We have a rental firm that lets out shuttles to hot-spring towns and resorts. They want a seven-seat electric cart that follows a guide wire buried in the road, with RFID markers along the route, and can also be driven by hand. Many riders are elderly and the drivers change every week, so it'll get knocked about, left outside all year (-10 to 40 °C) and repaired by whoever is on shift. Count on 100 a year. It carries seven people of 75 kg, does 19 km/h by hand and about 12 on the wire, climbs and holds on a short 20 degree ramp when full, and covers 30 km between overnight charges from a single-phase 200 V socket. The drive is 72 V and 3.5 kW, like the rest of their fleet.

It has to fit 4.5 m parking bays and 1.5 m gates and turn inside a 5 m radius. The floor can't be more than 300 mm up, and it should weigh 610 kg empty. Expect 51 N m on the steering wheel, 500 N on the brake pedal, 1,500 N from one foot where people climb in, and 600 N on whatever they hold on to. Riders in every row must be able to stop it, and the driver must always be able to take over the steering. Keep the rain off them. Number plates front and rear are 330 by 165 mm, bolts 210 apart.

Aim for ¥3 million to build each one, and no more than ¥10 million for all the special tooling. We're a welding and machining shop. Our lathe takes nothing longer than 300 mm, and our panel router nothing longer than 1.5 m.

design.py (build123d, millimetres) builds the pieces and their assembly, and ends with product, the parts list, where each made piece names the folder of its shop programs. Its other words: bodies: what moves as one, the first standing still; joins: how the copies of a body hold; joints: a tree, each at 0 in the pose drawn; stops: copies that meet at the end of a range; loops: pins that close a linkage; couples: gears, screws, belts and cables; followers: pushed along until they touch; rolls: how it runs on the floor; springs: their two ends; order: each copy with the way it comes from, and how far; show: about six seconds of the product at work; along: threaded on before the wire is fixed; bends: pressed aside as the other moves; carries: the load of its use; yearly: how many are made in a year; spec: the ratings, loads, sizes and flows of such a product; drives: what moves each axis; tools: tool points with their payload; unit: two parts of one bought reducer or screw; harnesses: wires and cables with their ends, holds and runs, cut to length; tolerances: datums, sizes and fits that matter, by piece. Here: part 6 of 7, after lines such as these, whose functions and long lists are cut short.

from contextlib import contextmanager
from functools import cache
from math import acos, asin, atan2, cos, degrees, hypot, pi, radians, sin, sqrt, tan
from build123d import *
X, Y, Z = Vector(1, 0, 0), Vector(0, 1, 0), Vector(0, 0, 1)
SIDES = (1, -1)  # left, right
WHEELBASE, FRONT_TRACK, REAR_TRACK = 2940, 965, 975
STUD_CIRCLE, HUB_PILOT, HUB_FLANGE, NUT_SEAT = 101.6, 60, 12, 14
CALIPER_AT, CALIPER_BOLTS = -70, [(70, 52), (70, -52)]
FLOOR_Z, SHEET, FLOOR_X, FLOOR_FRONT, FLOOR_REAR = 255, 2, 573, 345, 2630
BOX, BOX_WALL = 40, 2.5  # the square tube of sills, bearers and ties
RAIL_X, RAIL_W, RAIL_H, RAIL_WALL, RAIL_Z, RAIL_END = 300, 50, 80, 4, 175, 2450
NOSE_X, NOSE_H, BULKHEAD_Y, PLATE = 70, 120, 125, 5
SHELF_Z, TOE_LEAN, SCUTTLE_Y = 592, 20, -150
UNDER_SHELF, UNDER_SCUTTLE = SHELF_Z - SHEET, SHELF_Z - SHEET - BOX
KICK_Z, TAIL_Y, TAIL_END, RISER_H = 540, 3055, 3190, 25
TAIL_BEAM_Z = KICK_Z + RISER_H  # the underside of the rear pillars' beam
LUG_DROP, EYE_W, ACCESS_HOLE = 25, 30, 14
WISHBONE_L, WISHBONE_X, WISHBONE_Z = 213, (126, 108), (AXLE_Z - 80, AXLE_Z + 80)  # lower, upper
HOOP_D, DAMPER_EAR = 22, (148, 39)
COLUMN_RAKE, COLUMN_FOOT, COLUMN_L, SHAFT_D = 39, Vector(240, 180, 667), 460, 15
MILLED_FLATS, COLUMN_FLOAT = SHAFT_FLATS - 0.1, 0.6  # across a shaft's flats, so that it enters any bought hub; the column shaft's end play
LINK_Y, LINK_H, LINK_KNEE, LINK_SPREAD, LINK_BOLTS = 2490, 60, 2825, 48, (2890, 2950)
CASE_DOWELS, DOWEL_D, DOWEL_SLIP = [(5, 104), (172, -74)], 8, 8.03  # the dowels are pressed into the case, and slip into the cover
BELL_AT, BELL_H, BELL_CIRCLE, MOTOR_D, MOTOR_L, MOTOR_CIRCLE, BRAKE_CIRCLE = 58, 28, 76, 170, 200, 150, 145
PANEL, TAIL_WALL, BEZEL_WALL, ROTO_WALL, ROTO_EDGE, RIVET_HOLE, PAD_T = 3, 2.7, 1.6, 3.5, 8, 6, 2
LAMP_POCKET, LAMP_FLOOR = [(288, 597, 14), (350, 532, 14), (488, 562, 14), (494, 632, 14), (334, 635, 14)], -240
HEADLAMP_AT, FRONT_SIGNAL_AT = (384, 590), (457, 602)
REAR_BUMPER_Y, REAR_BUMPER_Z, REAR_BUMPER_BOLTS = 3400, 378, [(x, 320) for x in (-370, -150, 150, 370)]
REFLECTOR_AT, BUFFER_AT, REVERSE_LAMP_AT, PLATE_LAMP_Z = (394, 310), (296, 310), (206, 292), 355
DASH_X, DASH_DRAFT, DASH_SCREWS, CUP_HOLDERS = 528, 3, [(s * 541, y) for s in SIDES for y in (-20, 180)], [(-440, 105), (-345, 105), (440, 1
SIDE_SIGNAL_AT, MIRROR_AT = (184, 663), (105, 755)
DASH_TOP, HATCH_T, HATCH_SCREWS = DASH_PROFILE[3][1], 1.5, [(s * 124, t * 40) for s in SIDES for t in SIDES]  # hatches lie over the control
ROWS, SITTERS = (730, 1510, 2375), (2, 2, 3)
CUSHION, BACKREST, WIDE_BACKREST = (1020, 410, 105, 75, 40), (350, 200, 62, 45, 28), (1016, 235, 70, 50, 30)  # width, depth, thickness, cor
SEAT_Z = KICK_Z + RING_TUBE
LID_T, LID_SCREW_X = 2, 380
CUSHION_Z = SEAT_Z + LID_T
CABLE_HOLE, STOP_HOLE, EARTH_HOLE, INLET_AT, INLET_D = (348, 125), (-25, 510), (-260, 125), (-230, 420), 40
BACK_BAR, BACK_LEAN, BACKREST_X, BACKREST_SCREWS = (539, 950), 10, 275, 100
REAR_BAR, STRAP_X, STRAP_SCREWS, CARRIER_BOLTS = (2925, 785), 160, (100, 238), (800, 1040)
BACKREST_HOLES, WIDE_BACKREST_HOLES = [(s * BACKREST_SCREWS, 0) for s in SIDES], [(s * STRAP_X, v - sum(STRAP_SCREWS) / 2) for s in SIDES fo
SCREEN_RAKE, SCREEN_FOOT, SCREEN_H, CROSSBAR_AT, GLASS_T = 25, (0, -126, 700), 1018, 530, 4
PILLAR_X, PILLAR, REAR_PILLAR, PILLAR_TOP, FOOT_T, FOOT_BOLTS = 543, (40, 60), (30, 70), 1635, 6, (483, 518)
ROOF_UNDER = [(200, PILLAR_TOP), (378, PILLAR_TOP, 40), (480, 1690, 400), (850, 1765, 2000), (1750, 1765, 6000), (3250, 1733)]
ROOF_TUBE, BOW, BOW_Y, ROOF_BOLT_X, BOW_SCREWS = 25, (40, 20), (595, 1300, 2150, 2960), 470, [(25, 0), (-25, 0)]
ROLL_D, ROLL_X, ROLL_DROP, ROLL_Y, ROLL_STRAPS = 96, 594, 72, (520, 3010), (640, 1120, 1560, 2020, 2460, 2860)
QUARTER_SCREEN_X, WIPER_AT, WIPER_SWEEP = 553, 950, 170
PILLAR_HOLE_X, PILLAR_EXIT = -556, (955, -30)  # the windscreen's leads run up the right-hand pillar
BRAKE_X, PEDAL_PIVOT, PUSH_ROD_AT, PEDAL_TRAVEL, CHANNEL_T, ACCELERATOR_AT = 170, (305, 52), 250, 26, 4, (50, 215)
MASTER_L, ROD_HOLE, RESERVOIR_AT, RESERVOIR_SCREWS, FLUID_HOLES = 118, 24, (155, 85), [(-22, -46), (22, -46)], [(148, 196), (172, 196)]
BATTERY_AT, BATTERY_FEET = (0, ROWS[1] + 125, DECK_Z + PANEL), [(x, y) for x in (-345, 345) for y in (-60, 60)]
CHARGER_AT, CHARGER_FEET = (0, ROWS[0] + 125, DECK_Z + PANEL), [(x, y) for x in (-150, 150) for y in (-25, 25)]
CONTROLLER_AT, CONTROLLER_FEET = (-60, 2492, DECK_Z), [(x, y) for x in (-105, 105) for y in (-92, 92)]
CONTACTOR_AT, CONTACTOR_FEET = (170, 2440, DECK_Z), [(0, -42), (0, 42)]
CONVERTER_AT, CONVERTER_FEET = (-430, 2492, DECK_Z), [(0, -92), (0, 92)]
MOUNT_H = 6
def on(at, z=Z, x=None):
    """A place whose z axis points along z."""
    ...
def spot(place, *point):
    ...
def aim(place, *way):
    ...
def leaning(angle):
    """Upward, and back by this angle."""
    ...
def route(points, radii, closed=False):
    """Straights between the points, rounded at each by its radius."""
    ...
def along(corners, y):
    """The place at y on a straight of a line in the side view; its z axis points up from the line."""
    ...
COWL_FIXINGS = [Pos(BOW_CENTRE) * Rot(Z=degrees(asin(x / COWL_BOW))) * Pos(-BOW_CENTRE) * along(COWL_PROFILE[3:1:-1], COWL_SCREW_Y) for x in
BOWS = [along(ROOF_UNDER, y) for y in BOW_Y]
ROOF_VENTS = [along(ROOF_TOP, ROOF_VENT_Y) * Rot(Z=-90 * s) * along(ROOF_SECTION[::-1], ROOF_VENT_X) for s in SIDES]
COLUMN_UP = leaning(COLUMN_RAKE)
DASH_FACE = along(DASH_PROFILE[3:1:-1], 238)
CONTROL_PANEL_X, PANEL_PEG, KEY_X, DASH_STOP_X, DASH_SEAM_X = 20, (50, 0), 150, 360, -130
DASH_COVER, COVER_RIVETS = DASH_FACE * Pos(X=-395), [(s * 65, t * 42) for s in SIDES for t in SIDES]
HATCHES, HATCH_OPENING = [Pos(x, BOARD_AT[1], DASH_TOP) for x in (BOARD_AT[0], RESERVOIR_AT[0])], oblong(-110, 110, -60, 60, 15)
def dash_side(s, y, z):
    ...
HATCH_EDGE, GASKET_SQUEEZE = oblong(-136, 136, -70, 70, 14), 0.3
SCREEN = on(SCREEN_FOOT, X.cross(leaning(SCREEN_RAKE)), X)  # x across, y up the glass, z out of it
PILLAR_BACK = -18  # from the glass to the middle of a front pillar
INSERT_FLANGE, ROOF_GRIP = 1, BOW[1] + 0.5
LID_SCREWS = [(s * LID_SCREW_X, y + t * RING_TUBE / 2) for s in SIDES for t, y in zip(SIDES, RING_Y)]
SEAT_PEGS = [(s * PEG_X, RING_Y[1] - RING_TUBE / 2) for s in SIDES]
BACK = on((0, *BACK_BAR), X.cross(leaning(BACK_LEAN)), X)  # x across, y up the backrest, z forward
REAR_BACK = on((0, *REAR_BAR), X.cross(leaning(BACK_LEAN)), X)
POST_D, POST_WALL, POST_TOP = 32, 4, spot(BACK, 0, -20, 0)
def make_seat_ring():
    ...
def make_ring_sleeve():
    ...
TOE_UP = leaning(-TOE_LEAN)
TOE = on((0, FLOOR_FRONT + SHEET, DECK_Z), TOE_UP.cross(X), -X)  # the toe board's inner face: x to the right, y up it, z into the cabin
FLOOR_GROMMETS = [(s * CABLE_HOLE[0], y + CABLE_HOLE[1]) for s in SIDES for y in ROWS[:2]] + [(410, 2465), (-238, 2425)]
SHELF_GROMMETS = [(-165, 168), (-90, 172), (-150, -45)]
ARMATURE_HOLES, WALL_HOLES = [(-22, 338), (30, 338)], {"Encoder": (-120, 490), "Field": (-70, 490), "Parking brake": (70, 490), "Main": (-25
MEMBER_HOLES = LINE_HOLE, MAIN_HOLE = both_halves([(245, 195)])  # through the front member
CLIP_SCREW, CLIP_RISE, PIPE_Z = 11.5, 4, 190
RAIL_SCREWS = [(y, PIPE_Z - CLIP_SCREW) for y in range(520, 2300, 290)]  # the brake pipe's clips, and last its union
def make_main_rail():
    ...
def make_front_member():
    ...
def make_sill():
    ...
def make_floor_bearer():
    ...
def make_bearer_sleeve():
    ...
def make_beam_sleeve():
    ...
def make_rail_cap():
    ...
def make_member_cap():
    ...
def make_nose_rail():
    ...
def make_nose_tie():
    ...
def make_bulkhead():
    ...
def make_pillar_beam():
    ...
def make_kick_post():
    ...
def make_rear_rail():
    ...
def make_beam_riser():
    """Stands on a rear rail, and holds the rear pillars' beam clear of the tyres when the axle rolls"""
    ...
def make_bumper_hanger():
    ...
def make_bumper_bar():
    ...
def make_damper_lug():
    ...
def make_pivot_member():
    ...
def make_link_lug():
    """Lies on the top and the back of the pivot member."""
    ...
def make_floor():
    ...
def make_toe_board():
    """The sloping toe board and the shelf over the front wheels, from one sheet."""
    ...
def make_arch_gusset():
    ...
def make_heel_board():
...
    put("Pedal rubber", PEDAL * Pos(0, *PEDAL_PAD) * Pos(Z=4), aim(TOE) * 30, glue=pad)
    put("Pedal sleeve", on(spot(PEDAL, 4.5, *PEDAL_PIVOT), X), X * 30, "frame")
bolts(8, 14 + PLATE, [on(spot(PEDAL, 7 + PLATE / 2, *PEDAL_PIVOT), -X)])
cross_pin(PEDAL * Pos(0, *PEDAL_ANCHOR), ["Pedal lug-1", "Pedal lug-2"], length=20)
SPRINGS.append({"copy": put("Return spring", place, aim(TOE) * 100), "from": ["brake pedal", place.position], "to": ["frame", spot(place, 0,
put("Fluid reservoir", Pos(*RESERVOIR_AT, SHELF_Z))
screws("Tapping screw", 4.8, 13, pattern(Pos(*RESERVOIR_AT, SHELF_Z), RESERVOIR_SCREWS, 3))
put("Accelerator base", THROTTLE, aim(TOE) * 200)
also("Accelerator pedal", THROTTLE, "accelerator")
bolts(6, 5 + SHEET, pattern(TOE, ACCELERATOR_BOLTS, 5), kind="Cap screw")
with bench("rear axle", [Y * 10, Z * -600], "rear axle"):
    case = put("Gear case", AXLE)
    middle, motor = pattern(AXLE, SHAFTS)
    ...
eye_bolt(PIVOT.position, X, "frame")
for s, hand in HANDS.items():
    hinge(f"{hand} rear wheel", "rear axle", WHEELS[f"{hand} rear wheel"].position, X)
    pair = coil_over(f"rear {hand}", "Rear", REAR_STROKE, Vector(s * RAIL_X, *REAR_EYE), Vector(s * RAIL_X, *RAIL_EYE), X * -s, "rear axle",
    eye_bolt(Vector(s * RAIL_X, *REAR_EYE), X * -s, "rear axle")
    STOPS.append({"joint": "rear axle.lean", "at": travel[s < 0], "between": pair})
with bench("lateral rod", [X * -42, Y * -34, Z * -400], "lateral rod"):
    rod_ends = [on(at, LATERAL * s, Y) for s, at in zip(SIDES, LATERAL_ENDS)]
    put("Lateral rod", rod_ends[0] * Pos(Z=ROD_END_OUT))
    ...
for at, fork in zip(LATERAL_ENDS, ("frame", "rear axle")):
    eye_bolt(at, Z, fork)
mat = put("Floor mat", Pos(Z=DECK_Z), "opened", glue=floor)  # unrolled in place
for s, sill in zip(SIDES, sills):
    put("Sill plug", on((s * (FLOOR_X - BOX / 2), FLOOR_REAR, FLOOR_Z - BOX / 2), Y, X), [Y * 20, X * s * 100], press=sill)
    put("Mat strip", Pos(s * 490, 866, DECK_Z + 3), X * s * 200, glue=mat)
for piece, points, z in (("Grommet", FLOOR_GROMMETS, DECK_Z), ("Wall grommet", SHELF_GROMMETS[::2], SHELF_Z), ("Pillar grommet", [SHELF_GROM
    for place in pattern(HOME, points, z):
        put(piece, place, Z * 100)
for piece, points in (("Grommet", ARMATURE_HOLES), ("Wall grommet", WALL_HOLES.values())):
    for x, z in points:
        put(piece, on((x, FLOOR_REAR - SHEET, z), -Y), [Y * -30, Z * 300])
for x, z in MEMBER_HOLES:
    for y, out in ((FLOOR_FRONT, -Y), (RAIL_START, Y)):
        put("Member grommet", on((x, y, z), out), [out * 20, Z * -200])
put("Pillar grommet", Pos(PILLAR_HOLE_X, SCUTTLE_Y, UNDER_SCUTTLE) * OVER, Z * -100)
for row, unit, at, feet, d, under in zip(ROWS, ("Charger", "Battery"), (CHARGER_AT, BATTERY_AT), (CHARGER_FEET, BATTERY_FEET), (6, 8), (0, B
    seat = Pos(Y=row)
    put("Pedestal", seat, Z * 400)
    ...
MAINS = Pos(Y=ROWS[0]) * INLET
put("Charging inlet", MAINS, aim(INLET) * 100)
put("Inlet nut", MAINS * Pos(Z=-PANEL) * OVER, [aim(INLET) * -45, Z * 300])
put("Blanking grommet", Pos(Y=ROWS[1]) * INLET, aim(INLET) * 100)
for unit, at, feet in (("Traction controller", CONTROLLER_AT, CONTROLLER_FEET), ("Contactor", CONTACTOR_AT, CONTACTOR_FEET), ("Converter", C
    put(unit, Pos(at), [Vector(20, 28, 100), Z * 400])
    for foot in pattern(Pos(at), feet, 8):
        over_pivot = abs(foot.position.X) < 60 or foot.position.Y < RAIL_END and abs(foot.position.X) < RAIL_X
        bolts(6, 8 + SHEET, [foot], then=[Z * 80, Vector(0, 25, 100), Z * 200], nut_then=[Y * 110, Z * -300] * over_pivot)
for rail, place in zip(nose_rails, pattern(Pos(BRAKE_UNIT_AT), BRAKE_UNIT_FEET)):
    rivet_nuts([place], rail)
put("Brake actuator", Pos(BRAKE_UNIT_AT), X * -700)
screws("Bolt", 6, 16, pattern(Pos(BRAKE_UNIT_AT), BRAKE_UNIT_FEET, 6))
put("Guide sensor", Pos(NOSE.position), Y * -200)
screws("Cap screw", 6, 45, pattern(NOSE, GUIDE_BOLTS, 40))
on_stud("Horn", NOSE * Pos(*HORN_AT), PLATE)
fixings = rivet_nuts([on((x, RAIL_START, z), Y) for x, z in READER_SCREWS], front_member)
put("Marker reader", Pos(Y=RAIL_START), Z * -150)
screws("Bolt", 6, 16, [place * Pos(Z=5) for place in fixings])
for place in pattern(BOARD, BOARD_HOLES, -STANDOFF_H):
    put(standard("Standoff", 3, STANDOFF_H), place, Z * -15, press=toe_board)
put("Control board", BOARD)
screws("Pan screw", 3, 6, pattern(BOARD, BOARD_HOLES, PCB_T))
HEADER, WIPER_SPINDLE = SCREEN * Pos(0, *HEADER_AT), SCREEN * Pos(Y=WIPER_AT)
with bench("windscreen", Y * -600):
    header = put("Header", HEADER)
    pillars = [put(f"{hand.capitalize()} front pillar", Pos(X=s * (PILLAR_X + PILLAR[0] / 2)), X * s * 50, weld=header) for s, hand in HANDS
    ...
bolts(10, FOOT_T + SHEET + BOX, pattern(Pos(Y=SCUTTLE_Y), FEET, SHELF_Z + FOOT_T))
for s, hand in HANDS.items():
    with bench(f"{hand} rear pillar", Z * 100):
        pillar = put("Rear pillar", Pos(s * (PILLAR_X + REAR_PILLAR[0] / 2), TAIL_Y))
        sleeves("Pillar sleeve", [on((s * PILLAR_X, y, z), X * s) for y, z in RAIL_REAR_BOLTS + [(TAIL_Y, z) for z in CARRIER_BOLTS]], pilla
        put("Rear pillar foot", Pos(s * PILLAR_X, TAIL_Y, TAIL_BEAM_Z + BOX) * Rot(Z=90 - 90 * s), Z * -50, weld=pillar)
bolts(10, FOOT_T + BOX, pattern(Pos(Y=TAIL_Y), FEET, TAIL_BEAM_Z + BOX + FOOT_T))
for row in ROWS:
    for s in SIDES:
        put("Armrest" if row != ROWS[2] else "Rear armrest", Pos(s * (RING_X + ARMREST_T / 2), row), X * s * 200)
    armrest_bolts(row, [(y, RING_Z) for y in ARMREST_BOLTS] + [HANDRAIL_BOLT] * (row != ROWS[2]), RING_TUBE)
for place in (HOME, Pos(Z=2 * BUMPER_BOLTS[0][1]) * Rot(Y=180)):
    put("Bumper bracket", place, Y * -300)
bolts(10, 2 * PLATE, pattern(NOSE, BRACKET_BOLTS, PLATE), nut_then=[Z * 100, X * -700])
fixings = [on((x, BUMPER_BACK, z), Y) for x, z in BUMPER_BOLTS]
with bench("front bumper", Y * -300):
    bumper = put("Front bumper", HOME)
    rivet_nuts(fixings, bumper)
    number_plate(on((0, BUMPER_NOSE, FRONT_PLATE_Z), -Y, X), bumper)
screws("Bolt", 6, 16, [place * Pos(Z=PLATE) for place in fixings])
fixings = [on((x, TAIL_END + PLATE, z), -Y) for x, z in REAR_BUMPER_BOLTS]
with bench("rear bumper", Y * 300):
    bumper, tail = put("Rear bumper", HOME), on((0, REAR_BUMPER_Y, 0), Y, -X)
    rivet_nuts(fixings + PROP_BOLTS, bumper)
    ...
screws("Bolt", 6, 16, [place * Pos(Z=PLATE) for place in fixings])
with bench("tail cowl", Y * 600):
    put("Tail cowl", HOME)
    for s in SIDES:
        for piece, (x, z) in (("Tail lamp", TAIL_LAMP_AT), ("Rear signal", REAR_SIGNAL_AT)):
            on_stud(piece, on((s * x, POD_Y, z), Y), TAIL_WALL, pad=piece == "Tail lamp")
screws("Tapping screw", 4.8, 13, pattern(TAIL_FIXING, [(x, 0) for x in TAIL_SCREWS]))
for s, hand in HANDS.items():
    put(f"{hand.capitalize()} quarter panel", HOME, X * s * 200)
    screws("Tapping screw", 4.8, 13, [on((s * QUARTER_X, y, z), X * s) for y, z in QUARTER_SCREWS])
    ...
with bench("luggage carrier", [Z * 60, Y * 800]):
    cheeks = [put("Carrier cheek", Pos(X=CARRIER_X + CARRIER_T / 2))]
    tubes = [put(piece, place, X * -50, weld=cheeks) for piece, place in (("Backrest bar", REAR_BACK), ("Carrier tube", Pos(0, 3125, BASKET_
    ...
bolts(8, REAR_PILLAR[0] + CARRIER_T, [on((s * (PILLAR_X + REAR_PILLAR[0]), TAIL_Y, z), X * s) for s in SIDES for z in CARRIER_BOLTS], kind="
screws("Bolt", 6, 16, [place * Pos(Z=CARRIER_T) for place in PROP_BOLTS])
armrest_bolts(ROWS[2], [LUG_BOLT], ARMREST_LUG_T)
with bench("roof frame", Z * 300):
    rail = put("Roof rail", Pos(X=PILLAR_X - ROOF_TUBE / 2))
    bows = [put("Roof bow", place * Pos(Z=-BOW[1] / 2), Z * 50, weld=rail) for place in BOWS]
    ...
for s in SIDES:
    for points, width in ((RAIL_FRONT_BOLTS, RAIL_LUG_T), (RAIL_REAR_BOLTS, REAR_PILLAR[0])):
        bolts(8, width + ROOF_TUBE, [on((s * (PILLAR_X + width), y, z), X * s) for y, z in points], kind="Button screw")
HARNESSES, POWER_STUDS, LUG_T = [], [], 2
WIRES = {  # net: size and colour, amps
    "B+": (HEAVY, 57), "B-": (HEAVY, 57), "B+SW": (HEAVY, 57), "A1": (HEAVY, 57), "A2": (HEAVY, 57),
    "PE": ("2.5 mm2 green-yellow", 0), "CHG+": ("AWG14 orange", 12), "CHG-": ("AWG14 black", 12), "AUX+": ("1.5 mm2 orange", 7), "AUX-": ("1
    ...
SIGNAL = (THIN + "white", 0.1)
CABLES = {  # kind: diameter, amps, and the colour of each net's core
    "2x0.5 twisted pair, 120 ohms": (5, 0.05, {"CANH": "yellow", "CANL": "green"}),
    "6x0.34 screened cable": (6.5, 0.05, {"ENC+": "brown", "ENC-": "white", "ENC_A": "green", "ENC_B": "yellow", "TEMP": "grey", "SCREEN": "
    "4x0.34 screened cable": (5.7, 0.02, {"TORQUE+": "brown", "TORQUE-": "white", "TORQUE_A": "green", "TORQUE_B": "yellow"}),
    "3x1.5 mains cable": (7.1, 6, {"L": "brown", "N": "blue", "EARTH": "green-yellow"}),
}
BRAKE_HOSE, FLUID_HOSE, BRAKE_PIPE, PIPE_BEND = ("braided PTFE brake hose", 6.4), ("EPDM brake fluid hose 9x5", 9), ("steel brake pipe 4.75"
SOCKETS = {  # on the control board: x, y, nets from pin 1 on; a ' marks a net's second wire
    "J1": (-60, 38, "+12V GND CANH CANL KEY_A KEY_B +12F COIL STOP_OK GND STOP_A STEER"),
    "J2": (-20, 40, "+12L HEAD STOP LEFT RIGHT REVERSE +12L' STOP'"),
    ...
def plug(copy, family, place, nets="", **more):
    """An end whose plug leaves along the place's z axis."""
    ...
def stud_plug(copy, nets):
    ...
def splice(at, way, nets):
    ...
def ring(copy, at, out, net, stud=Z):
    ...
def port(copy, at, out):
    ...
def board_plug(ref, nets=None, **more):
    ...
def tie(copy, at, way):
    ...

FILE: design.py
def mount(copy, at, normal, way, bundle, *then):
    """Bonds a tie mount onto a face, and gives the hold on it."""
    return tie(put("Tie mount", on(at, normal, way), [normal * 8, *then], body_of(copy), glue=copy), Vector(at) + normal * (MOUNT_H + bundle / 2), way)


def conductors(ends):
    """A net joins two pins, or runs from its splice to each of the others. A cable's cores join their pins two by two, in the order of the ends."""
    pins = {}
    for key, end in sorted(ends.items(), key=lambda item: item[1][0].get("by") != "splice"):
        for number, net in enumerate(end[2], 1):
            pins.setdefault(net, []).append((key, str(number)))
    pins.pop("-", None)
    cables = []
    for kind, (d, amps, colours) in CABLES.items():
        cores = {net: pins.pop(net) for net in colours if net in pins}
        keys = [key for key, _ in next(iter(cores.values()), [])]
        cables += [{"kind": kind, "d": d, "from": keys[k], "to": keys[k + 1], "cores": [[net, at[k][1], at[k + 1][1], colours[net], amps] for net, at in cores.items()]} for k in range(0, len(keys), 2)]
    wires = [["GND" if net.startswith("0V") else net.rstrip("'"), ".".join(first), ".".join(other), *WIRES.get(net.rstrip("'"), SIGNAL)] for net, (first, *others) in pins.items() for other in others]
    return {"wires": wires, "cables": cables}


def lay(name, ends, holds, runs, contents, after=None):
    HARNESSES.append({"name": name, "after": after or ORDER[-1]["put"][0], "ends": {key: end[0] for key, end in ends.items()}, "holds": {f"h{k}": hold for k, hold in enumerate(holds, 1)}, "runs": runs, **contents})


def tubing(kind):
    return {"cables": [{"kind": kind[0], "d": kind[1], "from": "in", "to": "out"}]}


def harness(name, ends, runs, cover="tape", contents=None, after=None):
    """A run lists ends, holds and the points between them; its free lengths are those of a fair curve through them."""
    holds, laid = [], []

    def stop(item, toward):
        if isinstance(item, dict) and not any(item is hold for hold in holds):
            holds.append(item)
        key, entry = (item, ends[item][0]) if isinstance(item, str) else (f"h{holds.index(item) + 1}", item)
        if "along" not in entry:
            return key, where(item), aim(ends[item][1])
        return key, entry["at"], entry["along"] * (1 if entry["along"].dot(where(toward) - entry["at"]) > 0 else -1)

    def where(item):
        return ends[item][1].position if isinstance(item, str) else item["at"] if isinstance(item, dict) else Vector(item)

    for run in runs:
        fixed, via = [k for k, item in enumerate(run) if isinstance(item, (str, dict))], []
        for a, b in zip(fixed, fixed[1:]):
            (first, p, leave), (last, q, back), points = stop(run[a], run[a + 1]), stop(run[b], run[b - 1]), [Vector(c) for c in run[a + 1:b]]
            via[-1:] = [first, round(Edge.make_spline([p, *points, q], [leave, -back]).length + 2), *points, last]
        laid.append({"via": via, "cover": cover} if cover else via)
    lay(name, ends, holds, laid, contents or conductors(ends), after)


def hose(name, kind, start, end, *way):
    harness(name, {"in": start, "out": end}, [["in", *way, "out"]], None, tubing(kind))


def pipe(name, start, end, *way):
    """A steel pipe that is bent at each point of its way, and runs straight through each hold."""
    holds, via, points = [item for item in way if isinstance(item, dict)], ["in"], [start[1].position]
    for item in (*way, end[0]):
        points.append(item["at"] if isinstance(item, dict) else Vector(item))
        if isinstance(item, dict):
            span = route(points, [0, *[PIPE_BEND] * (len(points) - 2), 0])
            via += [round(span.length + 0.5), *points[1:-1], "out" if item is end[0] else f"h{holds.index(item) + 1}"]
            points = points[-1:]
    lay(name, {"in": start, "out": end}, holds, [{"via": via, "dressed": True}], tubing(BRAKE_PIPE))


RAIL_IN, RAIL_OUT = RAIL_X - RAIL_W / 2, RAIL_X + RAIL_W / 2
HOLE_Y = [row + CABLE_HOLE[1] for row in ROWS[:2]]

# Brake lines: a front and a rear circuit, apart from the reservoir to the calipers; steel pipe, and hose only from the reservoir and where the wheels move
for circuit, outlet, hole, inlet_z, outlet_z, (y, z) in zip(("Rear", "Front"), RESERVOIR_OUTLETS[::-1], FLUID_HOLES[::-1], MASTER_INLETS, MASTER_OUTLETS, ((251, 310), (218, 285))):
    hose(f"{circuit} fluid hose", FLUID_HOSE, port("Fluid reservoir-1", Vector(*RESERVOIR_AT, SHELF_Z) + outlet, Y), port("Master cylinder-1", spot(MASTER_AT, 0, 19, inlet_z), TOE_UP), (hole[0] - 2, 178, 660), (*hole, SHELF_Z))
    pipe(f"{circuit} brake feed", port("Master cylinder-1", spot(MASTER_AT, 0, -19, outlet_z), -TOE_UP), port("Brake actuator-1", (45, y, z), X), (BRAKE_X, y, z))
*clips, union = (on((RAIL_IN, y, PIPE_Z), -X, -Z) for y, _ in RAIL_SCREWS)
clipped = [{"by": pipe_fixing("Pipe clip", place, 1.6), "at": spot(place, 0, 0, CLIP_RISE), "along": Y} for place in clips]
union_in, union_out = (port("Brake union-1", spot(union, 0, 0, UNION_RISE) + out * UNION_HALF, out) for out in (-Y, Y))
pipe_fixing("Brake union", union, 4)
pipe("Rear brake pipe", port("Brake actuator-1", (25, 265, 275), Y), union_in, (25, 295, 275), (LINE_HOLE[0], 295, 275), *((LINE_HOLE[0], y, LINE_HOLE[1]) for y in (295, 420)), (RAIL_IN - CLIP_RISE, 480, PIPE_Z), *clipped)
tee_in, *tee_outs = (port("Brake tee-1", spot(TEE, 0, 0, UNION_RISE) + out * UNION_HALF, out) for out in (X, -X, -Y))
TEE_Z = tee_in[1].position.Z
hose("Rear brake hose", BRAKE_HOSE, union_out, tee_in, mount(rails[0], (RAIL_IN, 2345, PIPE_Z), -X, Y, BRAKE_HOSE[1]), (254, 2460, 192), (200, 2570, 200), (110, 2626, TEE_Z))
for k, ((s, hand), start, turns) in enumerate(zip(HANDS.items(), tee_outs, ([(-42, TEE_Y), (-42, 2676), (135, 2676)], [(0, 2590), (-39, 2590)])), 1):
    front, rear = (port(f"Caliper-{n}", spot(WHEELS[f"{hand} {end} wheel"], 87, 0, CALIPER_AT) + Z * 36, Z) for n, end in ((k, "front"), (k + 2, "rear")))
    hose(f"Front {hand} brake line", BRAKE_HOSE, port("Brake actuator-1", (s * 45, 194, 314), X * s), front,
         mount(rear_bulkhead, (s * 122, BULKHEAD_Y + PLATE, 358), Y, X, 7), (s * 168, 122, 354), tie(f"Wishbone hoop-{2 * k - 1}", (s * (WISHBONE_X[1] + 107), 67.5, WISHBONE_Z[1] + HOOP_D / 2 + 3.5), (s * 0.9, -0.44, 0)),
         (s * 295, 26, 384), tie(f"Hose post-{k}", spot(place_of(f"Hose post-{k}"), -12, s * 7.5, (HOSE_POST @ 1).Z), X), (s * 438, 42, 358), (s * 440, 80, 328))
    rise = MOUNT_H + BRAKE_PIPE[1] / 2
    cheek, top = RAIL_X + EYE_W / 2 + PLATE, RAIL_Z + LINK_H / 2
    pipe(f"Rear {hand} brake line", start, rear, *((x, y, TEE_Z) for x, y in turns),
         mount(f"Trailing link-{k}", (*on_link(s * 230), top), Z, Vector(s * LINK_WAY.X, LINK_WAY.Y, 0), BRAKE_PIPE[1], Y * -60, Z * -300), (*on_link(s * (cheek + rise)), top + rise),
         mount(f"Axle cheek-{2 * k}", (s * cheek, WHEELBASE - 40, top + rise), X * s, Y, BRAKE_PIPE[1], X * s * 30, Z * -300),
         (s * (cheek + rise), WHEELBASE - 15, top + rise), (s * 375, 2990, top + rise), (s * 375, rear[1].position.Y, 325), rear[1].position + Z * 41.5)

# Traction circuit
BATTERY, CONTROLLER = Pos(BATTERY_AT), Pos(CONTROLLER_AT) * Pos(Z=CONTROLLER_H)
battery_studs = [spot(BATTERY, *at, BATTERY_H) for at in BATTERY_STUDS]
contactor_studs = [spot(Pos(CONTACTOR_AT), *at, CONTROLLER_H) for at in CONTACTOR_STUDS]
studs = {net: spot(CONTROLLER, *at) for net, at in CONTROLLER_STUDS.items()}
fork, bay = {"at": Vector(CABLE_HOLE[0], HOLE_Y[1] + 6, 400), "along": Z}, mount(posts[0], (RAIL_X, RAIL_END, 345), Y, X, 21, X * 80, Z * 400)
harness("Traction", {
    "plus": ring("Battery-1", battery_studs[0], X, "B+"), "minus": ring("Battery-1", battery_studs[1], X, "B-"),
    "contactor": ring("Contactor-1", contactor_studs[0], X, "B+"), "controller": ring("Traction controller-1", studs["B-"], X, "B-"),
}, [["plus", (338, HOLE_Y[1] - 18, 488), fork, (CABLE_HOLE[0], HOLE_Y[1] + 6, 256), (346, HOLE_Y[1] + 45, 190),
     *(tie(rails[0], (RAIL_OUT + 11, y, 185), Y) for y in (1830, 2090, 2310)), (385, 2420, 200), (*FLOOR_GROMMETS[-2], 256), (380, 2466, 322), bay, "contactor"],
    ["minus", (338, HOLE_Y[1] + 30, 488), fork], [bay, (170, 2490, 338), "controller"]], "orange tape")
harness("Link", {"contactor": ring("Contactor-1", contactor_studs[1], -X, "B+SW"), "controller": ring("Traction controller-1", studs["B+"], X, "B+SW")}, [["contactor", "controller"]], None)
PAD_UP = aim(MOTOR_FACE, 1, 0, 0)
ARMATURE_SLACK = Vector(-35, -58, -102)  # from a motor's stud to the bight of its cable, which gives when the axle rises and rolls
for net, (_, z), hole in zip(("A2", "A1"), MOTOR_STUDS, ARMATURE_HOLES):
    at = spot(MOTOR_FACE, 92, 0, z)
    harness(f"Armature {net}", {"controller": ring("Traction controller-1", studs[net], Y, net), "motor": ring("Motor-1", at, X.cross(PAD_UP), net, PAD_UP)},
            [["controller", (hole[0], FLOOR_REAR, hole[1]), at + ARMATURE_SLACK, "motor"]], None)
for unit, place in POWER_STUDS:
    nuts("Lock nut", 8, [place * Pos(Z=LUG_T)], body_of(unit))
    put("Terminal boot", place, aim(place) * 30, body_of(unit), press=unit)
for name, unit, x, place, nets in (("Encoder", "Motor-1", -90, (92, 0, 48), "ENC+ ENC- ENC_A ENC_B TEMP SCREEN"), ("Field", "Motor-1", -45, (92, 0, 80), "F1 F2"), ("Parking brake", "Parking brake-1", 35, (82.5, 0, MOTOR_L + 25), "PARK+ PARK- -")):
    start, end, (hole_x, hole_z) = CONTROLLER * Pos(x, 20), on(spot(MOTOR_FACE, *place), PAD_UP, X), WALL_HOLES[name]
    harness(name, {"controller": plug("Traction controller-1", "Deutsch", start, nets, fitted_in_place=True), "axle": plug(unit, "Deutsch", end, nets)},
            [["controller", start.position + (5, 25, 115), (hole_x, FLOOR_REAR, hole_z), "axle"]], None if name == "Encoder" else "braid")
harness("Mains", {"inlet": plug("Charging inlet-1", "screw", MAINS * Pos(0, -8, -36) * OVER, "L N EARTH"), "charger": plug("Charger-1", "lead", Pos(CHARGER_AT) * on((-135, 0, 50), -X), "L N EARTH")},
        [["inlet", (INLET_AT[0] + 4, HOLE_Y[0] - 15, 370), "charger"]], None)
harness("Charge", {
    "charger": plug("Charger-1", "Deutsch", Pos(CHARGER_AT) * on((135, 0, 50), X), "CHG+ CHG-"), "battery": plug("Battery-1", "Deutsch", BATTERY * on((300, -50, 110), X), "CHG+ CHG-"),
}, [["charger", (315, HOLE_Y[0], 302), (CABLE_HOLE[0], HOLE_Y[0], 256), (342, HOLE_Y[0] + 40, 200), *(mount(rails[0], (RAIL_OUT, y, 190), X, Y, 8) for y in (1000, 1200, 1490)),
     (342, HOLE_Y[1] - 45, 200), (CABLE_HOLE[0], HOLE_Y[1] - 11, 256), (358, HOLE_Y[1] - 35, 335), "battery"]], "orange tape")
lugs = {"Charger-1": Pos(CHARGER_AT) * Pos(*CHARGER_EARTH, 5), earth_stud: EARTH * Pos(Z=3)}
nuts("Thin nut", 6, [EARTH])  # on a spot that is masked from the paint
harness("Earth", {end: plug(copy, "ring M6", on(place.position, out, Z), "PE") for (copy, place), end, out in zip(lugs.items(), ("charger", "frame"), (-X, X))}, [["charger", "frame"]], None)
nuts("Lock nut", 6, [place * Pos(Z=1) for place in lugs.values()])

# Main harness, inside the right-hand rail
TAIL_BACK, TAIL_Z = TAIL_Y + BOX / 2, TAIL_BEAM_Z + BOX / 2
head = {"at": Vector(*SHELF_GROMMETS[0], SHELF_Z + 35), "along": Z}
nose = mount(rear_bulkhead, (-125, BULKHEAD_Y + PLATE, 480), Y, Z, 14)
fork = {"at": Vector(-200, 272, 252), "along": Vector(0.4, -0.5, 0.77)}

spine = [tie(rails[1], (9 - RAIL_IN, y, 190), Y) for y in (480, 700, 1000, 1200, 1490, 1830, 2090, 2250)]
bay = mount(posts[1], (-RAIL_IN, 2425, 335), X, Z, 16)
back = [mount(rear_rails[1], (-RAIL_IN, y, 500), X, Y, 7) for y in (2560, 2810, 3060)]
tail = [mount(tail_beam, (x, TAIL_BACK, TAIL_Z), Y, X, 7, Z * -450) for x in (-360, -120, 90, 200)]
pillar_ties = [mount("Rear pillar-1", (PILLAR_X + REAR_PILLAR[0] / 2, TAIL_Y + REAR_PILLAR[1] / 2, z), Y, Z, 4) for z in (725, 1110, 1380, 1640)]
BUMPER_LAMPS = {"Plate lamp": on((0, REAR_BUMPER_Y, PLATE_LAMP_Z), Y, -X), "Reversing lamp": on((REVERSE_LAMP_AT[0], REAR_BUMPER_Y, REVERSE_LAMP_AT[1]), Y, -X)}
stop_runs, inlet_fork = [], {"at": Vector(-CABLE_HOLE[0], HOLE_Y[0], 330), "along": Z}
for k, (row, y, hold) in enumerate(zip(ROWS, HOLE_Y, (spine[1], spine[4])), 1):
    post_ties = [tie(f"Seat post-{k}", POST_TOP + (-POST_D / 2 - 2.5, row, 0) - leaning(BACK_LEAN) * down, leaning(BACK_LEAN)) for down in (300, 70)]
    stop_runs.append([hold, (-264, y - 45, 200), (-295, y - 8, 228), (-CABLE_HOLE[0], y - 7, 256), *[inlet_fork] * (k == 1), (-350, y + 90, 440), (-300, y + 215, 500),
                      (-80, row + 345, 505), (STOP_HOLE[0], row + 378, STOP_HOLE[1]), (-24, row + 460, 545), *post_ties, spot(Pos(Y=row) * BACK, -50, -10, -40), f"stop{k}"])
harness("Main", {
    "J1": board_plug("J1", SOCKETS["J1"][2].replace("GND", "0V", 1), fitted_in_place=True), "J2": board_plug("J2", fitted_in_place=True),
    "steering": plug("Steering motor-1", "Deutsch", actuator * Pos(28, 100, 61), "+12S 0VS CANH CANL CANH CANL STEER -", keyed="grey housing, key A"),
    "brakes": plug("Brake actuator-1", "Deutsch", on((-45, 240, 292), -X, Y), "+12B 0VB CANH CANL CANH CANL STOP_OK -", keyed="black housing, key B"),
    "reader": plug("Marker reader-1", "Deutsch", on((-52, 480, 175), -X), "+12F GND CANH CANL CANH CANL", fitted_in_place=True),
    "inlet": plug("Charging inlet-1", "spade 2.8", MAINS * Pos(0, 9, -36) * OVER, "STOP_A STOP_B", pitch=6),
    **{f"stop{k}": plug(f"Stop box-{k}", "Superseal", Pos(Y=row) * BACK * on((-38, 45, -15), -X), nets) for k, row, nets in zip((1, 2), ROWS, ("STOP_B STOP_C", "STOP_C STOP_OK"))},
    "stop splice": splice((9 - RAIL_IN, 590, 190), Y, "STOP_OK"), "key splice": splice((9 - RAIL_IN, 2170, 190), Y, "KEY_B"), "lamp splice": splice((tail[1]["at"] + tail[2]["at"]) / 2, X, "+12L HEAD STOP"),
    "battery": plug("Battery-1", "Deutsch", BATTERY * on((-300, -30, 110), -X), "AUX+ AUX- CANH CANL CANH CANL", fitted_in_place=True),
    "converter": plug("Converter-1", "Deutsch", Pos(CONVERTER_AT) * Pos(0, 48, 55), "AUX+ AUX- KEY_A KEY_B +12V 0V +12S 0VS +12B 0VB - -", fitted_in_place=True),
    "controller": plug("Traction controller-1", "Deutsch", CONTROLLER * Pos(-40, -40), "CANH CANL KEY_B STOP_OK"),
    "coil": plug("Contactor-1", "Superseal", Pos(CONTACTOR_AT) * on((-30, 0, 30), -X), "STOP_OK COIL"),
    "right signal": stud_plug("Rear signal-2", "+12L RIGHT"), "right lamp": stud_plug("Tail lamp-2", "+12L HEAD STOP"),
    **{end: plug(f"{lamp}-1", "spade 2.8", place * Pos(Z=-12) * OVER, nets, pitch=5) for (lamp, place), end, nets in zip(BUMPER_LAMPS.items(), ("plate", "reverse"), ("+12L HEAD", "+12L REVERSE"))},
    "left lamp": stud_plug("Tail lamp-1", "+12L HEAD STOP"), "left signal": stud_plug("Rear signal-1", "+12L LEFT"),
    "high lamp": plug("High stop lamp-1", "Superseal", BOWS[-1] * on((120, 5, -36), X), "+12L' STOP'", fitted_in_place=True),
}, [["J1", (-186, 135, 668), head, nose, (-140, 200, 370), fork, (*MAIN_HOLE[:1], 370, MAIN_HOLE[1]), spine[0], "stop splice", *spine[1:-1], "key splice", spine[-1], (-250, 2385, 198), (*FLOOR_GROMMETS[-1], 256), bay,
     (-262, 2460, 460), back[0], (WALL_HOLES["Main"][0], FLOOR_REAR, WALL_HOLES["Main"][1]), *back[1:], (-225, 3105, 540), tail[1], "lamp splice", tail[2], tail[3], (500, 3112, 635), *pillar_ties, (490, 3050, 1680),
     mount(bows[-1], spot(BOWS[-1], 330, 0, -BOW[1]), -aim(BOWS[-1]), X, 4), "high lamp"],
    ["J2", (-156, 135, 662), head], [fork, (-120, 185, 385), (-60, 135, 412), (-18, 106, 335), "steering"], [fork, (-150, 242, 292), "brakes"],
    [spine[0], (-225, 545, 185), (-140, 500, 177), "reader"], *stop_runs, [inlet_fork, (-325, HOLE_Y[0] - 2, 408), (-250, HOLE_Y[0] - 20, 432), "inlet"],
    [spine[5], (-264, HOLE_Y[1] + 45, 200), (-295, HOLE_Y[1] + 10, 226), (-CABLE_HOLE[0], HOLE_Y[1] + 6, 256), (-360, HOLE_Y[1] - 15, 335), "battery"],
    [bay, (-290, 2480, 415), (-385, 2530, 412), "converter"], [bay, (-212, 2438, 410), "controller"], [bay, (-200, 2400, 400), (40, 2398, 370), (85, 2425, 300), "coil"],
    [back[2], (-262, 3110, 545), (-305, 3100, 585), tail[0], (-405, 3130, 560), "right lamp"], [tail[0], (-445, 3125, 560), "right signal"], [tail[3], (358, 3130, 555), "left lamp"], [tail[3], (435, 3125, 560), "left signal"],
    [tail[1], (-40, 3120, 480), (0, 3170, 368), (0, 3230, PLATE_LAMP_Z), "plate"], [tail[2], (190, 3125, 480), (200, 3162, 380), (206, 3172, 305), (206, 3230, 292), "reverse"]])
for lamp, place in BUMPER_LAMPS.items():
    put(lamp, place, Y * 80, press=bumper)

harness("Torque sensor", {"sensor": plug("Torque sensor-1", "lead", cap * on((0, -20, 10), -Y), "TORQUE+ TORQUE- TORQUE_A TORQUE_B"), "actuator": plug("Steering motor-1", "Superseal", actuator * Pos(-5, -24, ACTUATOR_H), "TORQUE+ TORQUE- TORQUE_A TORQUE_B")},
        [["sensor", spot(cap, -18, -62, 48), spot(cap, -62, -48, 88), "actuator"]], None)

# From the board to the nose, the pedals and the windscreen
GROMMET_X, GROMMET_Y = SHELF_GROMMETS[2]
drop = mount(front_bulkhead, (-115, -BULKHEAD_Y, 505), Y, Z, 6, Y * 40, Z * -90, X * -600)
harness("Nose", {"J5": board_plug("J5", fitted_in_place=True), "horn": stud_plug("Horn-1", "+12H HORN"), "guide": plug("Guide sensor-1", "Deutsch", Pos(-85, -150, 148), "+12F GND GUIDE_L GUIDE_C GUIDE_R -")},
        [["J5", (-122, -10, 650), (GROMMET_X + 5, GROMMET_Y + 3, SHELF_Z), drop, (-122, -85, 460), (-142, -72, 443), "horn"],
         [drop, (-80, -125, 430), (-70, -145, 340), mount(front_bulkhead, (-75, -BULKHEAD_Y - PLATE, 255), -Y, Z, 6), "guide"]])
drop = mount(toe_board, spot(TOE, 20, 290, -SHEET), -aim(TOE), X, 5, Y * -16, Z * -106, X * -700)
harness("Pedals", {"J3": board_plug("J3", fitted_in_place=True), "accelerator": plug("Accelerator base-1", "Superseal", THROTTLE * OVER, "+5V GND THROTTLE"), "switch": plug("Master cylinder-1", "Superseal", MASTER_AT * on((16, 0, -35), X), "BRAKE GND'")},
        [["J3", (-90, 138, 655), (*SHELF_GROMMETS[1], SHELF_Z), drop, "switch"], [drop, spot(THROTTLE, 20, 35, -50), "accelerator"]])
header_ties = [mount(header, spot(HEADER, x, -BOX / 2, 0), aim(SCREEN, 0, -1, 0), X, 9) for x in (-460, -300)]
harness("Windscreen", {
    "J7": board_plug("J7", fitted_in_place=True), "wiper": plug("Wiper motor-1", "Superseal", WIPER_SPINDLE * on((-85, 20, -25), -X, Y), "+12H WIPER GND'"),
    "camera": plug("Stereo camera-1", "Deutsch", HEADER * Pos(Z=-BOX / 2) * LENSES * on((-166, 0, -21), -X, Y), "+12F GND CANH CANL", after="Stereo camera-1"),
}, [["J7", (-178, -10, 650), (GROMMET_X - 5, GROMMET_Y + 3, SHELF_Z), (-195, -50, 558), *(mount(toe_board, (x, -70, UNDER_SHELF), -Z, X, 9) for x in (-270, -430)), (-515, -105, 535), (-548, -140, 522),
     (PILLAR_HOLE_X, SCUTTLE_Y, 570), spot(SCREEN, -560, -40, PILLAR_BACK), spot(SCREEN, -570, 900, PILLAR_BACK), spot(SCREEN, -PILLAR_X, *PILLAR_EXIT), *header_ties, (spot(SCREEN, -150, 973, -25)), "wiper"],
    [header_ties[1], "camera"]], "sleeve")
put("Stereo camera", HEADER * Pos(Z=-BOX / 2), aim(SCREEN) * -80)
screws("Tapping screw", 4.8, 13, pattern(HEADER * Pos(Z=-BOX / 2 - 5) * OVER, [(110, 0), (-110, 0)]))


# ---------------------------------------------------------------- final assembly

# Front cowl
fork = mount(scuttle, (GROMMET_X, SCUTTLE_Y, UNDER_SCUTTLE), -Z, Y, 5)
scuttle_ties = [mount(scuttle, (x, SCUTTLE_Y - BOX / 2, UNDER_SCUTTLE + 16), -Y, X, 7) for x in (290, 20, -290)]
with bench("front cowl", Y * -600):
    put("Front cowl", HOME)
    for s, hand in HANDS.items():
        put(f"{hand.capitalize()} lamp bezel", HOME, Y * -150)
        lamp, signal = (on((s * x, LAMP_FLOOR - BEZEL_WALL, z), -Y, X) for x, z in (HEADLAMP_AT, FRONT_SIGNAL_AT))
        also("Headlamp lens", lamp, glue=put("Headlamp", lamp, Y * -150))
        nuts("Thin nut", 12, [lamp * Pos(Z=-PANEL - BEZEL_WALL) * OVER])
        on_stud("Front signal", signal, PANEL + BEZEL_WALL)
screws("Tapping screw", 4.8, 13, COWL_FIXINGS)
harness("Front lamps", {
    "right signal": stud_plug("Front signal-2", "+12N RIGHT"), "right lamp": stud_plug("Headlamp-2", "+12N HEAD -"), "J4": board_plug("J4", fitted_in_place=True),
    "left lamp": stud_plug("Headlamp-1", "+12N HEAD -"), "left signal": stud_plug("Front signal-1", "+12N LEFT"), "splice": splice(scuttle_ties[1]["at"] + X * 135, X, "+12N HEAD"),
}, [["J4", (-150, -10, 648), (GROMMET_X, GROMMET_Y - 6, SHELF_Z), (-150, -95, 548), fork, (-90, -198, 548), scuttle_ties[1], "splice", scuttle_ties[0]], [fork, (-200, -196, 550), scuttle_ties[2]],
    *([hold, (s * (x - 35), -185, 528), (s * (x + 5), -182, z - 38), f"{hand} {lamp}"] for (s, hand), hold in zip(HANDS.items(), scuttle_ties[::2]) for lamp, (x, z) in (("lamp", HEADLAMP_AT), ("signal", FRONT_SIGNAL_AT)))], after=scuttle_ties[-1]["tie"])

# Dashboard and steering wheel
shelf_ties = [mount(toe_board, (x, y, SHELF_Z), Z, way, 10 if y < 100 else 6, Y * (240 - y), Y * 300) for x, y, way in ((20, 85, Y), (330, 211, X), (-250, 211, X), (120, 211, X))]
with bench("dashboard", [COLUMN_UP * 450, Z * 100, X * 1400]):
    dashboard = put("Dashboard", HOME)
    for hatch in HATCHES:
        rivet_nuts(pattern(hatch, HATCH_SCREWS), dashboard)
    put("Dash cover", DASH_COVER, aim(DASH_FACE) * 50)
    trim_rivets(pattern(DASH_COVER, COVER_RIVETS, LID_T), dashboard)
    DASH_STOP = DASH_FACE * Pos(X=DASH_STOP_X)
    put("Dash stop button", DASH_STOP, aim(DASH_FACE) * 80)
    put("Button nut", DASH_STOP * Pos(Z=-PANEL) * OVER, aim(DASH_FACE) * -45)
    on_stud("Control panel", DASH_FACE * Pos(X=CONTROL_PANEL_X))
    on_stud("Key switch", DASH_FACE * Pos(X=KEY_X))
    for s, hand in HANDS.items():
        on_stud("Side signal", dash_side(s, *SIDE_SIGNAL_AT), pad=True)
        on_stud(f"{hand.capitalize()} mirror", dash_side(s, *MIRROR_AT))
harness("Dashboard", {
    "J6": board_plug("J6"), "panel": stud_plug("Control panel-1", "+12F GND CANH CANL"), "key": stud_plug("Key switch-1", "KEY_A KEY_B"),
    "left": stud_plug("Side signal-1", "+12L LEFT"), "right": stud_plug("Side signal-2", "+12L' RIGHT"), "stop": plug("Dash stop button-1", "spade 2.8", DASH_STOP * Pos(Z=-36) * OVER, "+12F' STOP_A", pitch=6),
}, [["J6", (-35, 25, 650), (15, 45, 612), shelf_ties[0], (45, 175, 603), shelf_ties[3], shelf_ties[1], (430, 190, 612), (445, 150, 650), "left"], [shelf_ties[0], (-20, 135, 625), (-35, 165, 670), "panel"],
    [shelf_ties[0], (50, 130, 622), (115, 135, 635), (148, 165, 684), "key"], [shelf_ties[1], (388, 195, 618), (380, 160, 665), "stop"], [shelf_ties[0], (-10, 185, 603), shelf_ties[2], (-430, 190, 612), (-445, 150, 650), "right"]], after=shelf_ties[-1]["tie"])
for place in pattern(HOME, DASH_SCREWS, SHELF_Z + PANEL):
    screws("Tapping screw", 4.8, 13, [place], then=[Vector(place.position.X / 16, 0, 100), X * place.position.X] * (place.position.Y < 0))
for hatch in HATCHES:
    way = [Z * 20, X * -200, Y * 300]
    put("Hatch gasket", hatch, way)
    put("Hatch", hatch * Pos(Z=PAD_T - GASKET_SQUEEZE), way)
    screws("Button screw", 6, 16, pattern(hatch, HATCH_SCREWS, PAD_T - GASKET_SQUEEZE + HATCH_T), then=way[1:])
put("Steering wheel", COLUMN * Pos(Z=COLUMN_L), COLUMN_UP * 100, "steering wheel")
screws("Cap screw", 8, 25, [COLUMN * Pos(Z=COLUMN_L + 10)], "steering wheel")

# Lids and upholstery; the cushions lift off
for k, row in enumerate(ROWS, 1):
    lid = put("Bay lid", Pos(0, row, SEAT_Z), [Z * 400, X * 1300])
    screws("Tapping screw", 4.8, 13, pattern(Pos(Y=row), LID_SCREWS, CUSHION_Z))
    with bench(f"cushion {k}", [Z * 400, X * 1300]):
        board = upholstered("Cushion", Pos(0, row + CUSHION[1] / 2, CUSHION_Z))
        for place in pattern(Pos(0, row, CUSHION_Z), SEAT_PEGS):
            put("Seat peg", place, Z * -30, glue=board)
    JOINS.append([board, lid, "rests"])
    for s, hand in HANDS.items() if k < 3 else ():
        place = Pos(Y=row) * BACK * Pos(X=s * BACKREST_X)
        with bench(f"{hand} backrest {k}", [aim(place) * 100, Z * 400]):
            upholstered("Backrest", place * Pos(Z=12.5), BACKREST_HOLES)
        screws("Button screw", 6, 16, pattern(place * OVER, BACKREST_HOLES, -10.5), then=[aim(place) * -25])
with bench("wide backrest", leaning(BACK_LEAN) * 400):
    upholstered("Wide backrest", REAR_BACK * Pos(0, sum(STRAP_SCREWS) / 2, 20.5), WIDE_BACKREST_HOLES)
screws("Button screw", 6, 20, pattern(REAR_BACK * OVER, [(s * STRAP_X, -v) for s in SIDES for v in STRAP_SCREWS], -12.5))

# Curtains and roof
fixings = [place * Pos(X=s * ROOF_BOLT_X) * OVER for place in BOWS for s in SIDES]
for k, (s, hand) in enumerate(HANDS.items(), 1):
    with bench(f"{hand} quarter screen", leaning(SCREEN_RAKE) * 1500):
        film = put("Quarter window", Pos(X=s * (QUARTER_SCREEN_X - 0.5)), glue=f"Curtain track-{k}")
        binding = put("Window binding", Pos(X=s * (QUARTER_SCREEN_X + 0.5)), X * s * 20, sew=film)
        put("Curtain skirt", Pos(X=s * (QUARTER_SCREEN_X + 1.5)), X * s * 20, sew=binding)
    roll = put("Curtain", Pos(X=s * ROLL_X), X * s * 200)
    for y in ROLL_STRAPS:
        put("Curtain strap", along(ROOF_UNDER, y) * Pos(X=s * ROLL_X) * Rot(Z=90 - 90 * s), "tied", tie=[roll, f"Roof rail-{k}"])
with bench("roof", Z * 200):
    roof = put("Roof", HOME)
    rivet_nuts(fixings, roof, "Roof insert")
    trim_rivets(ROOF_VENTS, roof)
for k, place in enumerate(fixings):
    way = [aim(place) * 50, Z * -120]  # from below the rear curtain's roll
    core = put("Roof sleeve", place * Pos(Z=INSERT_FLANGE), way)
    if 0 < k // 2 < len(bows) - 1:
        put("Roof bush", place * Pos(Z=INSERT_FLANGE), way, press=[core, bows[k // 2]])
    put("Roof washer", place * Pos(Z=ROOF_GRIP), way)
    screws("Button screw", 6, 40, [place * Pos(Z=ROOF_GRIP + 3)], then=[Z * -120])

# Wheels
for wheel, face in WHEELS.items():
    with bench(wheel, aim(face) * 300, wheel):
        rim = put("Wheel", face)
        put("Tyre", face, aim(face) * 250, press=rim)  # the beads are levered over the rim and seated by air
        put("Centre cap", face, aim(face) * 60, press=rim)  # it clips in
    for place in pattern(face, STUDS, NUT_SEAT):
        put("Wheel nut", place, aim(face) * 60, wheel)


def case_limits(hand, face):
    """The dowel holes are reamed in the set-up that bores the bearing seats. Datums: the joint face, and the differential's seat."""
    return {"datums": [[5, hand * 110, 0], [0, 0, face - 21]], "features": [{"at": [x, hand * y, 6], "size": "H7", "position": 0.04} for x, y in CASE_DOWELS]}


def flat_limits(*heights):
    """The flats of a shaft's double-D ends, at these heights."""
    return {"features": [{"at": [s * MILLED_FLATS / 2, 0, z], "place": 0.04} for z in heights for s in SIDES]}


def copies(piece, part):
    return [place * part for place in PLACES[piece]]


if __name__ == "__main__":
    assembly = Compound(children=[
        *copies("Front member", make_front_member()),  # Front member
        *copies("Main rail", make_main_rail()),  # Main rail
        *copies("Floor bearer", make_floor_bearer()),  # Floor bearer
        *copies("Bearer sleeve", make_bearer_sleeve()),  # Bearer sleeve
        *copies("Sill", make_sill()),  # Sill
        *copies("Rail cap", make_rail_cap()),  # Rail cap
        *copies("Pivot member", make_pivot_member()),  # Pivot member
        *copies("Link lug", make_link_lug()),  # Link lug
        *copies("Nose rail", make_nose_rail()),  # Nose rail
        *copies("Bulkhead", make_bulkhead()),  # Bulkhead
        *copies("Nose tie", make_nose_tie()),  # Nose tie
        *copies("Rack bracket", make_rack_bracket()),  # Rack bracket
        *copies("Damper lug", make_damper_lug()),  # Damper lug
        *copies("Pillar beam", make_pillar_beam()),  # Pillar beam
        *copies("Beam sleeve", make_beam_sleeve()),  # Beam sleeve
        *copies("Column bearer", make_column_bearer()),  # Column bearer
        *copies("Kick post", make_kick_post()),  # Kick post
        *copies("Floor", make_floor()),  # Floor
        *copies("Toe board", make_toe_board()),  # Toe board
        *copies("Pedal channel", make_pedal_channel()),  # Pedal channel
        *copies("Clinch stud M6x16", make_clinch_stud(6, 16)),  # Clinch stud M6x16

        *copies("Bay wall", make_bay_wall()),  # Bay wall
        *copies("Rear rail", make_rear_rail()),  # Rear rail
        *copies("Bumper hanger", make_bumper_hanger()),  # Bumper hanger
        *copies("Bumper bar", make_bumper_bar()),  # Bumper bar
        *copies("Beam riser", make_beam_riser()),  # Beam riser
        *copies("Tail bearer", make_tail_bearer()),  # Tail bearer
        *copies("Heel board", make_heel_board()),  # Heel board
        *copies("Seat ring", make_seat_ring()),  # Seat ring
        *copies("Ring sleeve", make_ring_sleeve()),  # Ring sleeve
        *copies("Arch gusset", make_arch_gusset()),  # Arch gusset
        *copies("Member cap", make_member_cap()),  # Member cap
        *copies("Pedal lug", make_pedal_lug()),  # Pedal lug
        *copies("Panel bracket", make_panel_bracket()),  # Panel bracket
        *copies("Cowl bracket", make_cowl_bracket()),  # Cowl bracket
        *copies("Rack housing", make_rack_housing()),  # Rack housing
        *copies("Rack bush", make_rack_bush()),  # Rack bush
        *copies("Needle bearing", make_needle_bearing()),  # Needle bearing
        *copies("Rack", make_rack()),  # Rack
        *copies("Steering pinion", make_steering_pinion()),  # Steering pinion
        *copies("Inner ring 6002", make_inner_ring(6002)),  # Inner ring 6002
        *copies("Outer ring 6002", make_outer_ring(6002)),  # Outer ring 6002
        *copies("Rack slipper", make_rack_slipper()),  # Rack slipper
        *copies("Slipper spring", make_slipper_spring()),  # Slipper spring
        *copies("Slipper cover", make_slipper_cover()),  # Slipper cover
        *copies("Cap screw M6x12", make_cap_screw(6, 12)),  # Cap screw M6x12
        *copies("Steering motor", make_steering_motor()),  # Steering motor
        *copies("Steering motor output", make_steering_motor_output()),  # Steering motor output
        *copies("Cap screw M6x35", make_cap_screw(6, 35)),  # Cap screw M6x35
        *copies("Pinion cap", make_pinion_cap()),  # Pinion cap
        *copies("Torque sensor", make_torque_sensor()),  # Torque sensor
        *copies("Button screw M6x25", make_button_screw(6, 25)),  # Button screw M6x25
        *copies("Bolt M8x20", make_bolt(8, 20)),  # Bolt M8x20
        *copies("Wishbone hoop", make_wishbone_hoop()),  # Wishbone hoop
        *copies("Long sleeve", make_long_sleeve()),  # Long sleeve
        *copies("Short sleeve", make_short_sleeve()),  # Short sleeve
        *copies("Wishbone gusset", make_wishbone_gusset()),  # Wishbone gusset
        *copies("Pivot bush", make_pivot_bush()),  # Pivot bush
        *copies("Long crush tube", make_long_crush_tube()),  # Long crush tube
        *copies("Short crush tube", make_short_crush_tube()),  # Short crush tube
        *copies("Pivot shim", make_pivot_shim()),  # Pivot shim
        *copies("Bolt M12x280", make_bolt(12, 280)),  # Bolt M12x280
        *copies("Lock nut M12", make_lock_nut(12)),  # Lock nut M12
        *copies("Front spring", make_front_spring()),  # Front spring
        *copies("Front damper body", make_front_damper_body()),  # Front damper body
        *copies("Front damper rod", make_front_damper_rod()),  # Front damper rod
        *copies("Spring seat", make_spring_seat()),  # Spring seat
        *copies("Bolt M12x55", make_bolt(12, 55)),  # Bolt M12x55
        *copies("Damper ear", make_damper_ear()),  # Damper ear
        *copies("Tie rod socket", make_tie_rod_socket()),  # Tie rod socket
        *copies("Tie rod", make_tie_rod()),  # Tie rod
        *copies("Rack bellows", make_rack_bellows()),  # Rack bellows
        *copies("Thin nut M12", make_thin_nut(12)),  # Thin nut M12
        *copies("Tie rod end", make_tie_rod_end()),  # Tie rod end
        *copies("Ball stud", make_ball_stud()),  # Ball stud
        *copies("Kingpin boss", make_kingpin_boss()),  # Kingpin boss
        *copies("Upright", make_upright()),  # Upright
        *copies("Kingpin bush", make_kingpin_bush()),  # Kingpin bush
        *copies("Kingpin", make_kingpin()),  # Kingpin
        *copies("Knuckle web", make_knuckle_web()),  # Knuckle web
        *copies("Spindle", make_spindle()),  # Spindle
        *copies("Knuckle lug", make_knuckle_lug()),  # Knuckle lug
        *copies("Upper knuckle lug", make_upper_knuckle_lug()),  # Upper knuckle lug
        *copies("Steering arm", make_steering_arm()),  # Steering arm
        *copies("Front caliper bracket", make_front_caliper_bracket()),  # Front caliper bracket
        *copies("Hose post", make_hose_post()),  # Hose post
        *copies("Bolt M12x130", make_bolt(12, 130)),  # Bolt M12x130
        *copies("Front hub", make_front_hub()),  # Front hub
        *copies("Bearing cup", make_bearing_cup()),  # Bearing cup
        *copies("Bearing cone", make_bearing_cone()),  # Bearing cone
        *copies("Hub seal", make_hub_seal()),  # Hub seal
        *copies("Wheel stud", make_wheel_stud()),  # Wheel stud
        *copies("Brake disc", make_brake_disc()),  # Brake disc
        *copies("Button screw M8x16", make_button_screw(8, 16)),  # Button screw M8x16
        *copies("Spindle washer", make_spindle_washer()),  # Spindle washer
        *copies("Castle nut", make_castle_nut()),  # Castle nut
        *copies("Split pin", make_split_pin()),  # Split pin
        *copies("Grease cap", make_grease_cap()),  # Grease cap
        *copies("Caliper", make_caliper()),  # Caliper
        *copies("Bolt M8x16", make_bolt(8, 16)),  # Bolt M8x16
        *copies("Bolt M12x80", make_bolt(12, 80)),  # Bolt M12x80
        *copies("Steering shaft", make_steering_shaft()),  # Steering shaft
        *copies("Joint yoke", make_joint_yoke()),  # Joint yoke
        *copies("Joint cross", make_joint_cross()),  # Joint cross
        *copies("Cap screw M8x25", make_cap_screw(8, 25)),  # Cap screw M8x25
        *copies("Shaft gaiter", make_shaft_gaiter()),  # Shaft gaiter
        *copies("Column tube", make_column_tube()),  # Column tube
        *copies("Column plate", make_column_plate()),  # Column plate
        *copies("Column post", make_column_post()),  # Column post
        *copies("Column base", make_column_base()),  # Column base
        *copies("Column bush", make_column_bush()),  # Column bush
        *copies("Column shaft", make_column_shaft()),  # Column shaft
        *copies("Bolt M10x65", make_bolt(10, 65)),  # Bolt M10x65
        *copies("Lock nut M10", make_lock_nut(10)),  # Lock nut M10
        *copies("Master cylinder", make_master_cylinder()),  # Master cylinder
        *copies("Master piston", make_master_piston()),  # Master piston
        *copies("Cap screw M6x16", make_cap_screw(6, 16)),  # Cap screw M6x16
        *copies("Brake pedal", make_brake_pedal()),  # Brake pedal
        *copies("Pedal plate", make_pedal_plate()),  # Pedal plate
        *copies("Pedal rubber", make_pedal_rubber()),  # Pedal rubber
        *copies("Pedal sleeve", make_pedal_sleeve()),  # Pedal sleeve
        *copies("Bolt M8x30", make_bolt(8, 30)),  # Bolt M8x30
        *copies("Lock nut M8", make_lock_nut(8)),  # Lock nut M8
        *copies("Spring pin 5x20", make_spring_pin(5, 20)),  # Spring pin 5x20
        *copies("Return spring", make_return_spring()),  # Return spring
        *copies("Fluid reservoir", make_fluid_reservoir()),  # Fluid reservoir
        *copies("Tapping screw 4.8x13", make_tapping_screw(4.8, 13)),  # Tapping screw 4.8x13
        *copies("Accelerator base", make_accelerator_base()),  # Accelerator base
        *copies("Accelerator pedal", make_accelerator_pedal()),  # Accelerator pedal
        *copies("Lock nut M6", make_lock_nut(6)),  # Lock nut M6
        *copies("Gear case", make_gear_case()),  # Gear case
        *copies("Dowel 8x20", make_dowel(8, 20)),  # Dowel 8x20
        *copies("Middle shaft", make_middle_shaft()),  # Middle shaft
        *copies("Parallel key", make_parallel_key()),  # Parallel key
        *copies("Middle gear", make_middle_gear()),  # Middle gear
        *copies("Inner ring NJ204", make_inner_ring("NJ204")),  # Inner ring NJ204
        *copies("Outer ring NJ204", make_outer_ring("NJ204")),  # Outer ring NJ204
        *copies("Input shaft", make_input_shaft()),  # Input shaft
        *copies("Inner ring 6204", make_inner_ring(6204)),  # Inner ring 6204
        *copies("Outer ring 6204", make_outer_ring(6204)),  # Outer ring 6204
        *copies("Differential", make_differential()),  # Differential
        *copies("Left side gear", make_left_side_gear()),  # Left side gear
        *copies("Right side gear", make_right_side_gear()),  # Right side gear
        *copies("Final gear", make_final_gear()),  # Final gear
        *copies("Inner ring 6007", make_inner_ring(6007)),  # Inner ring 6007
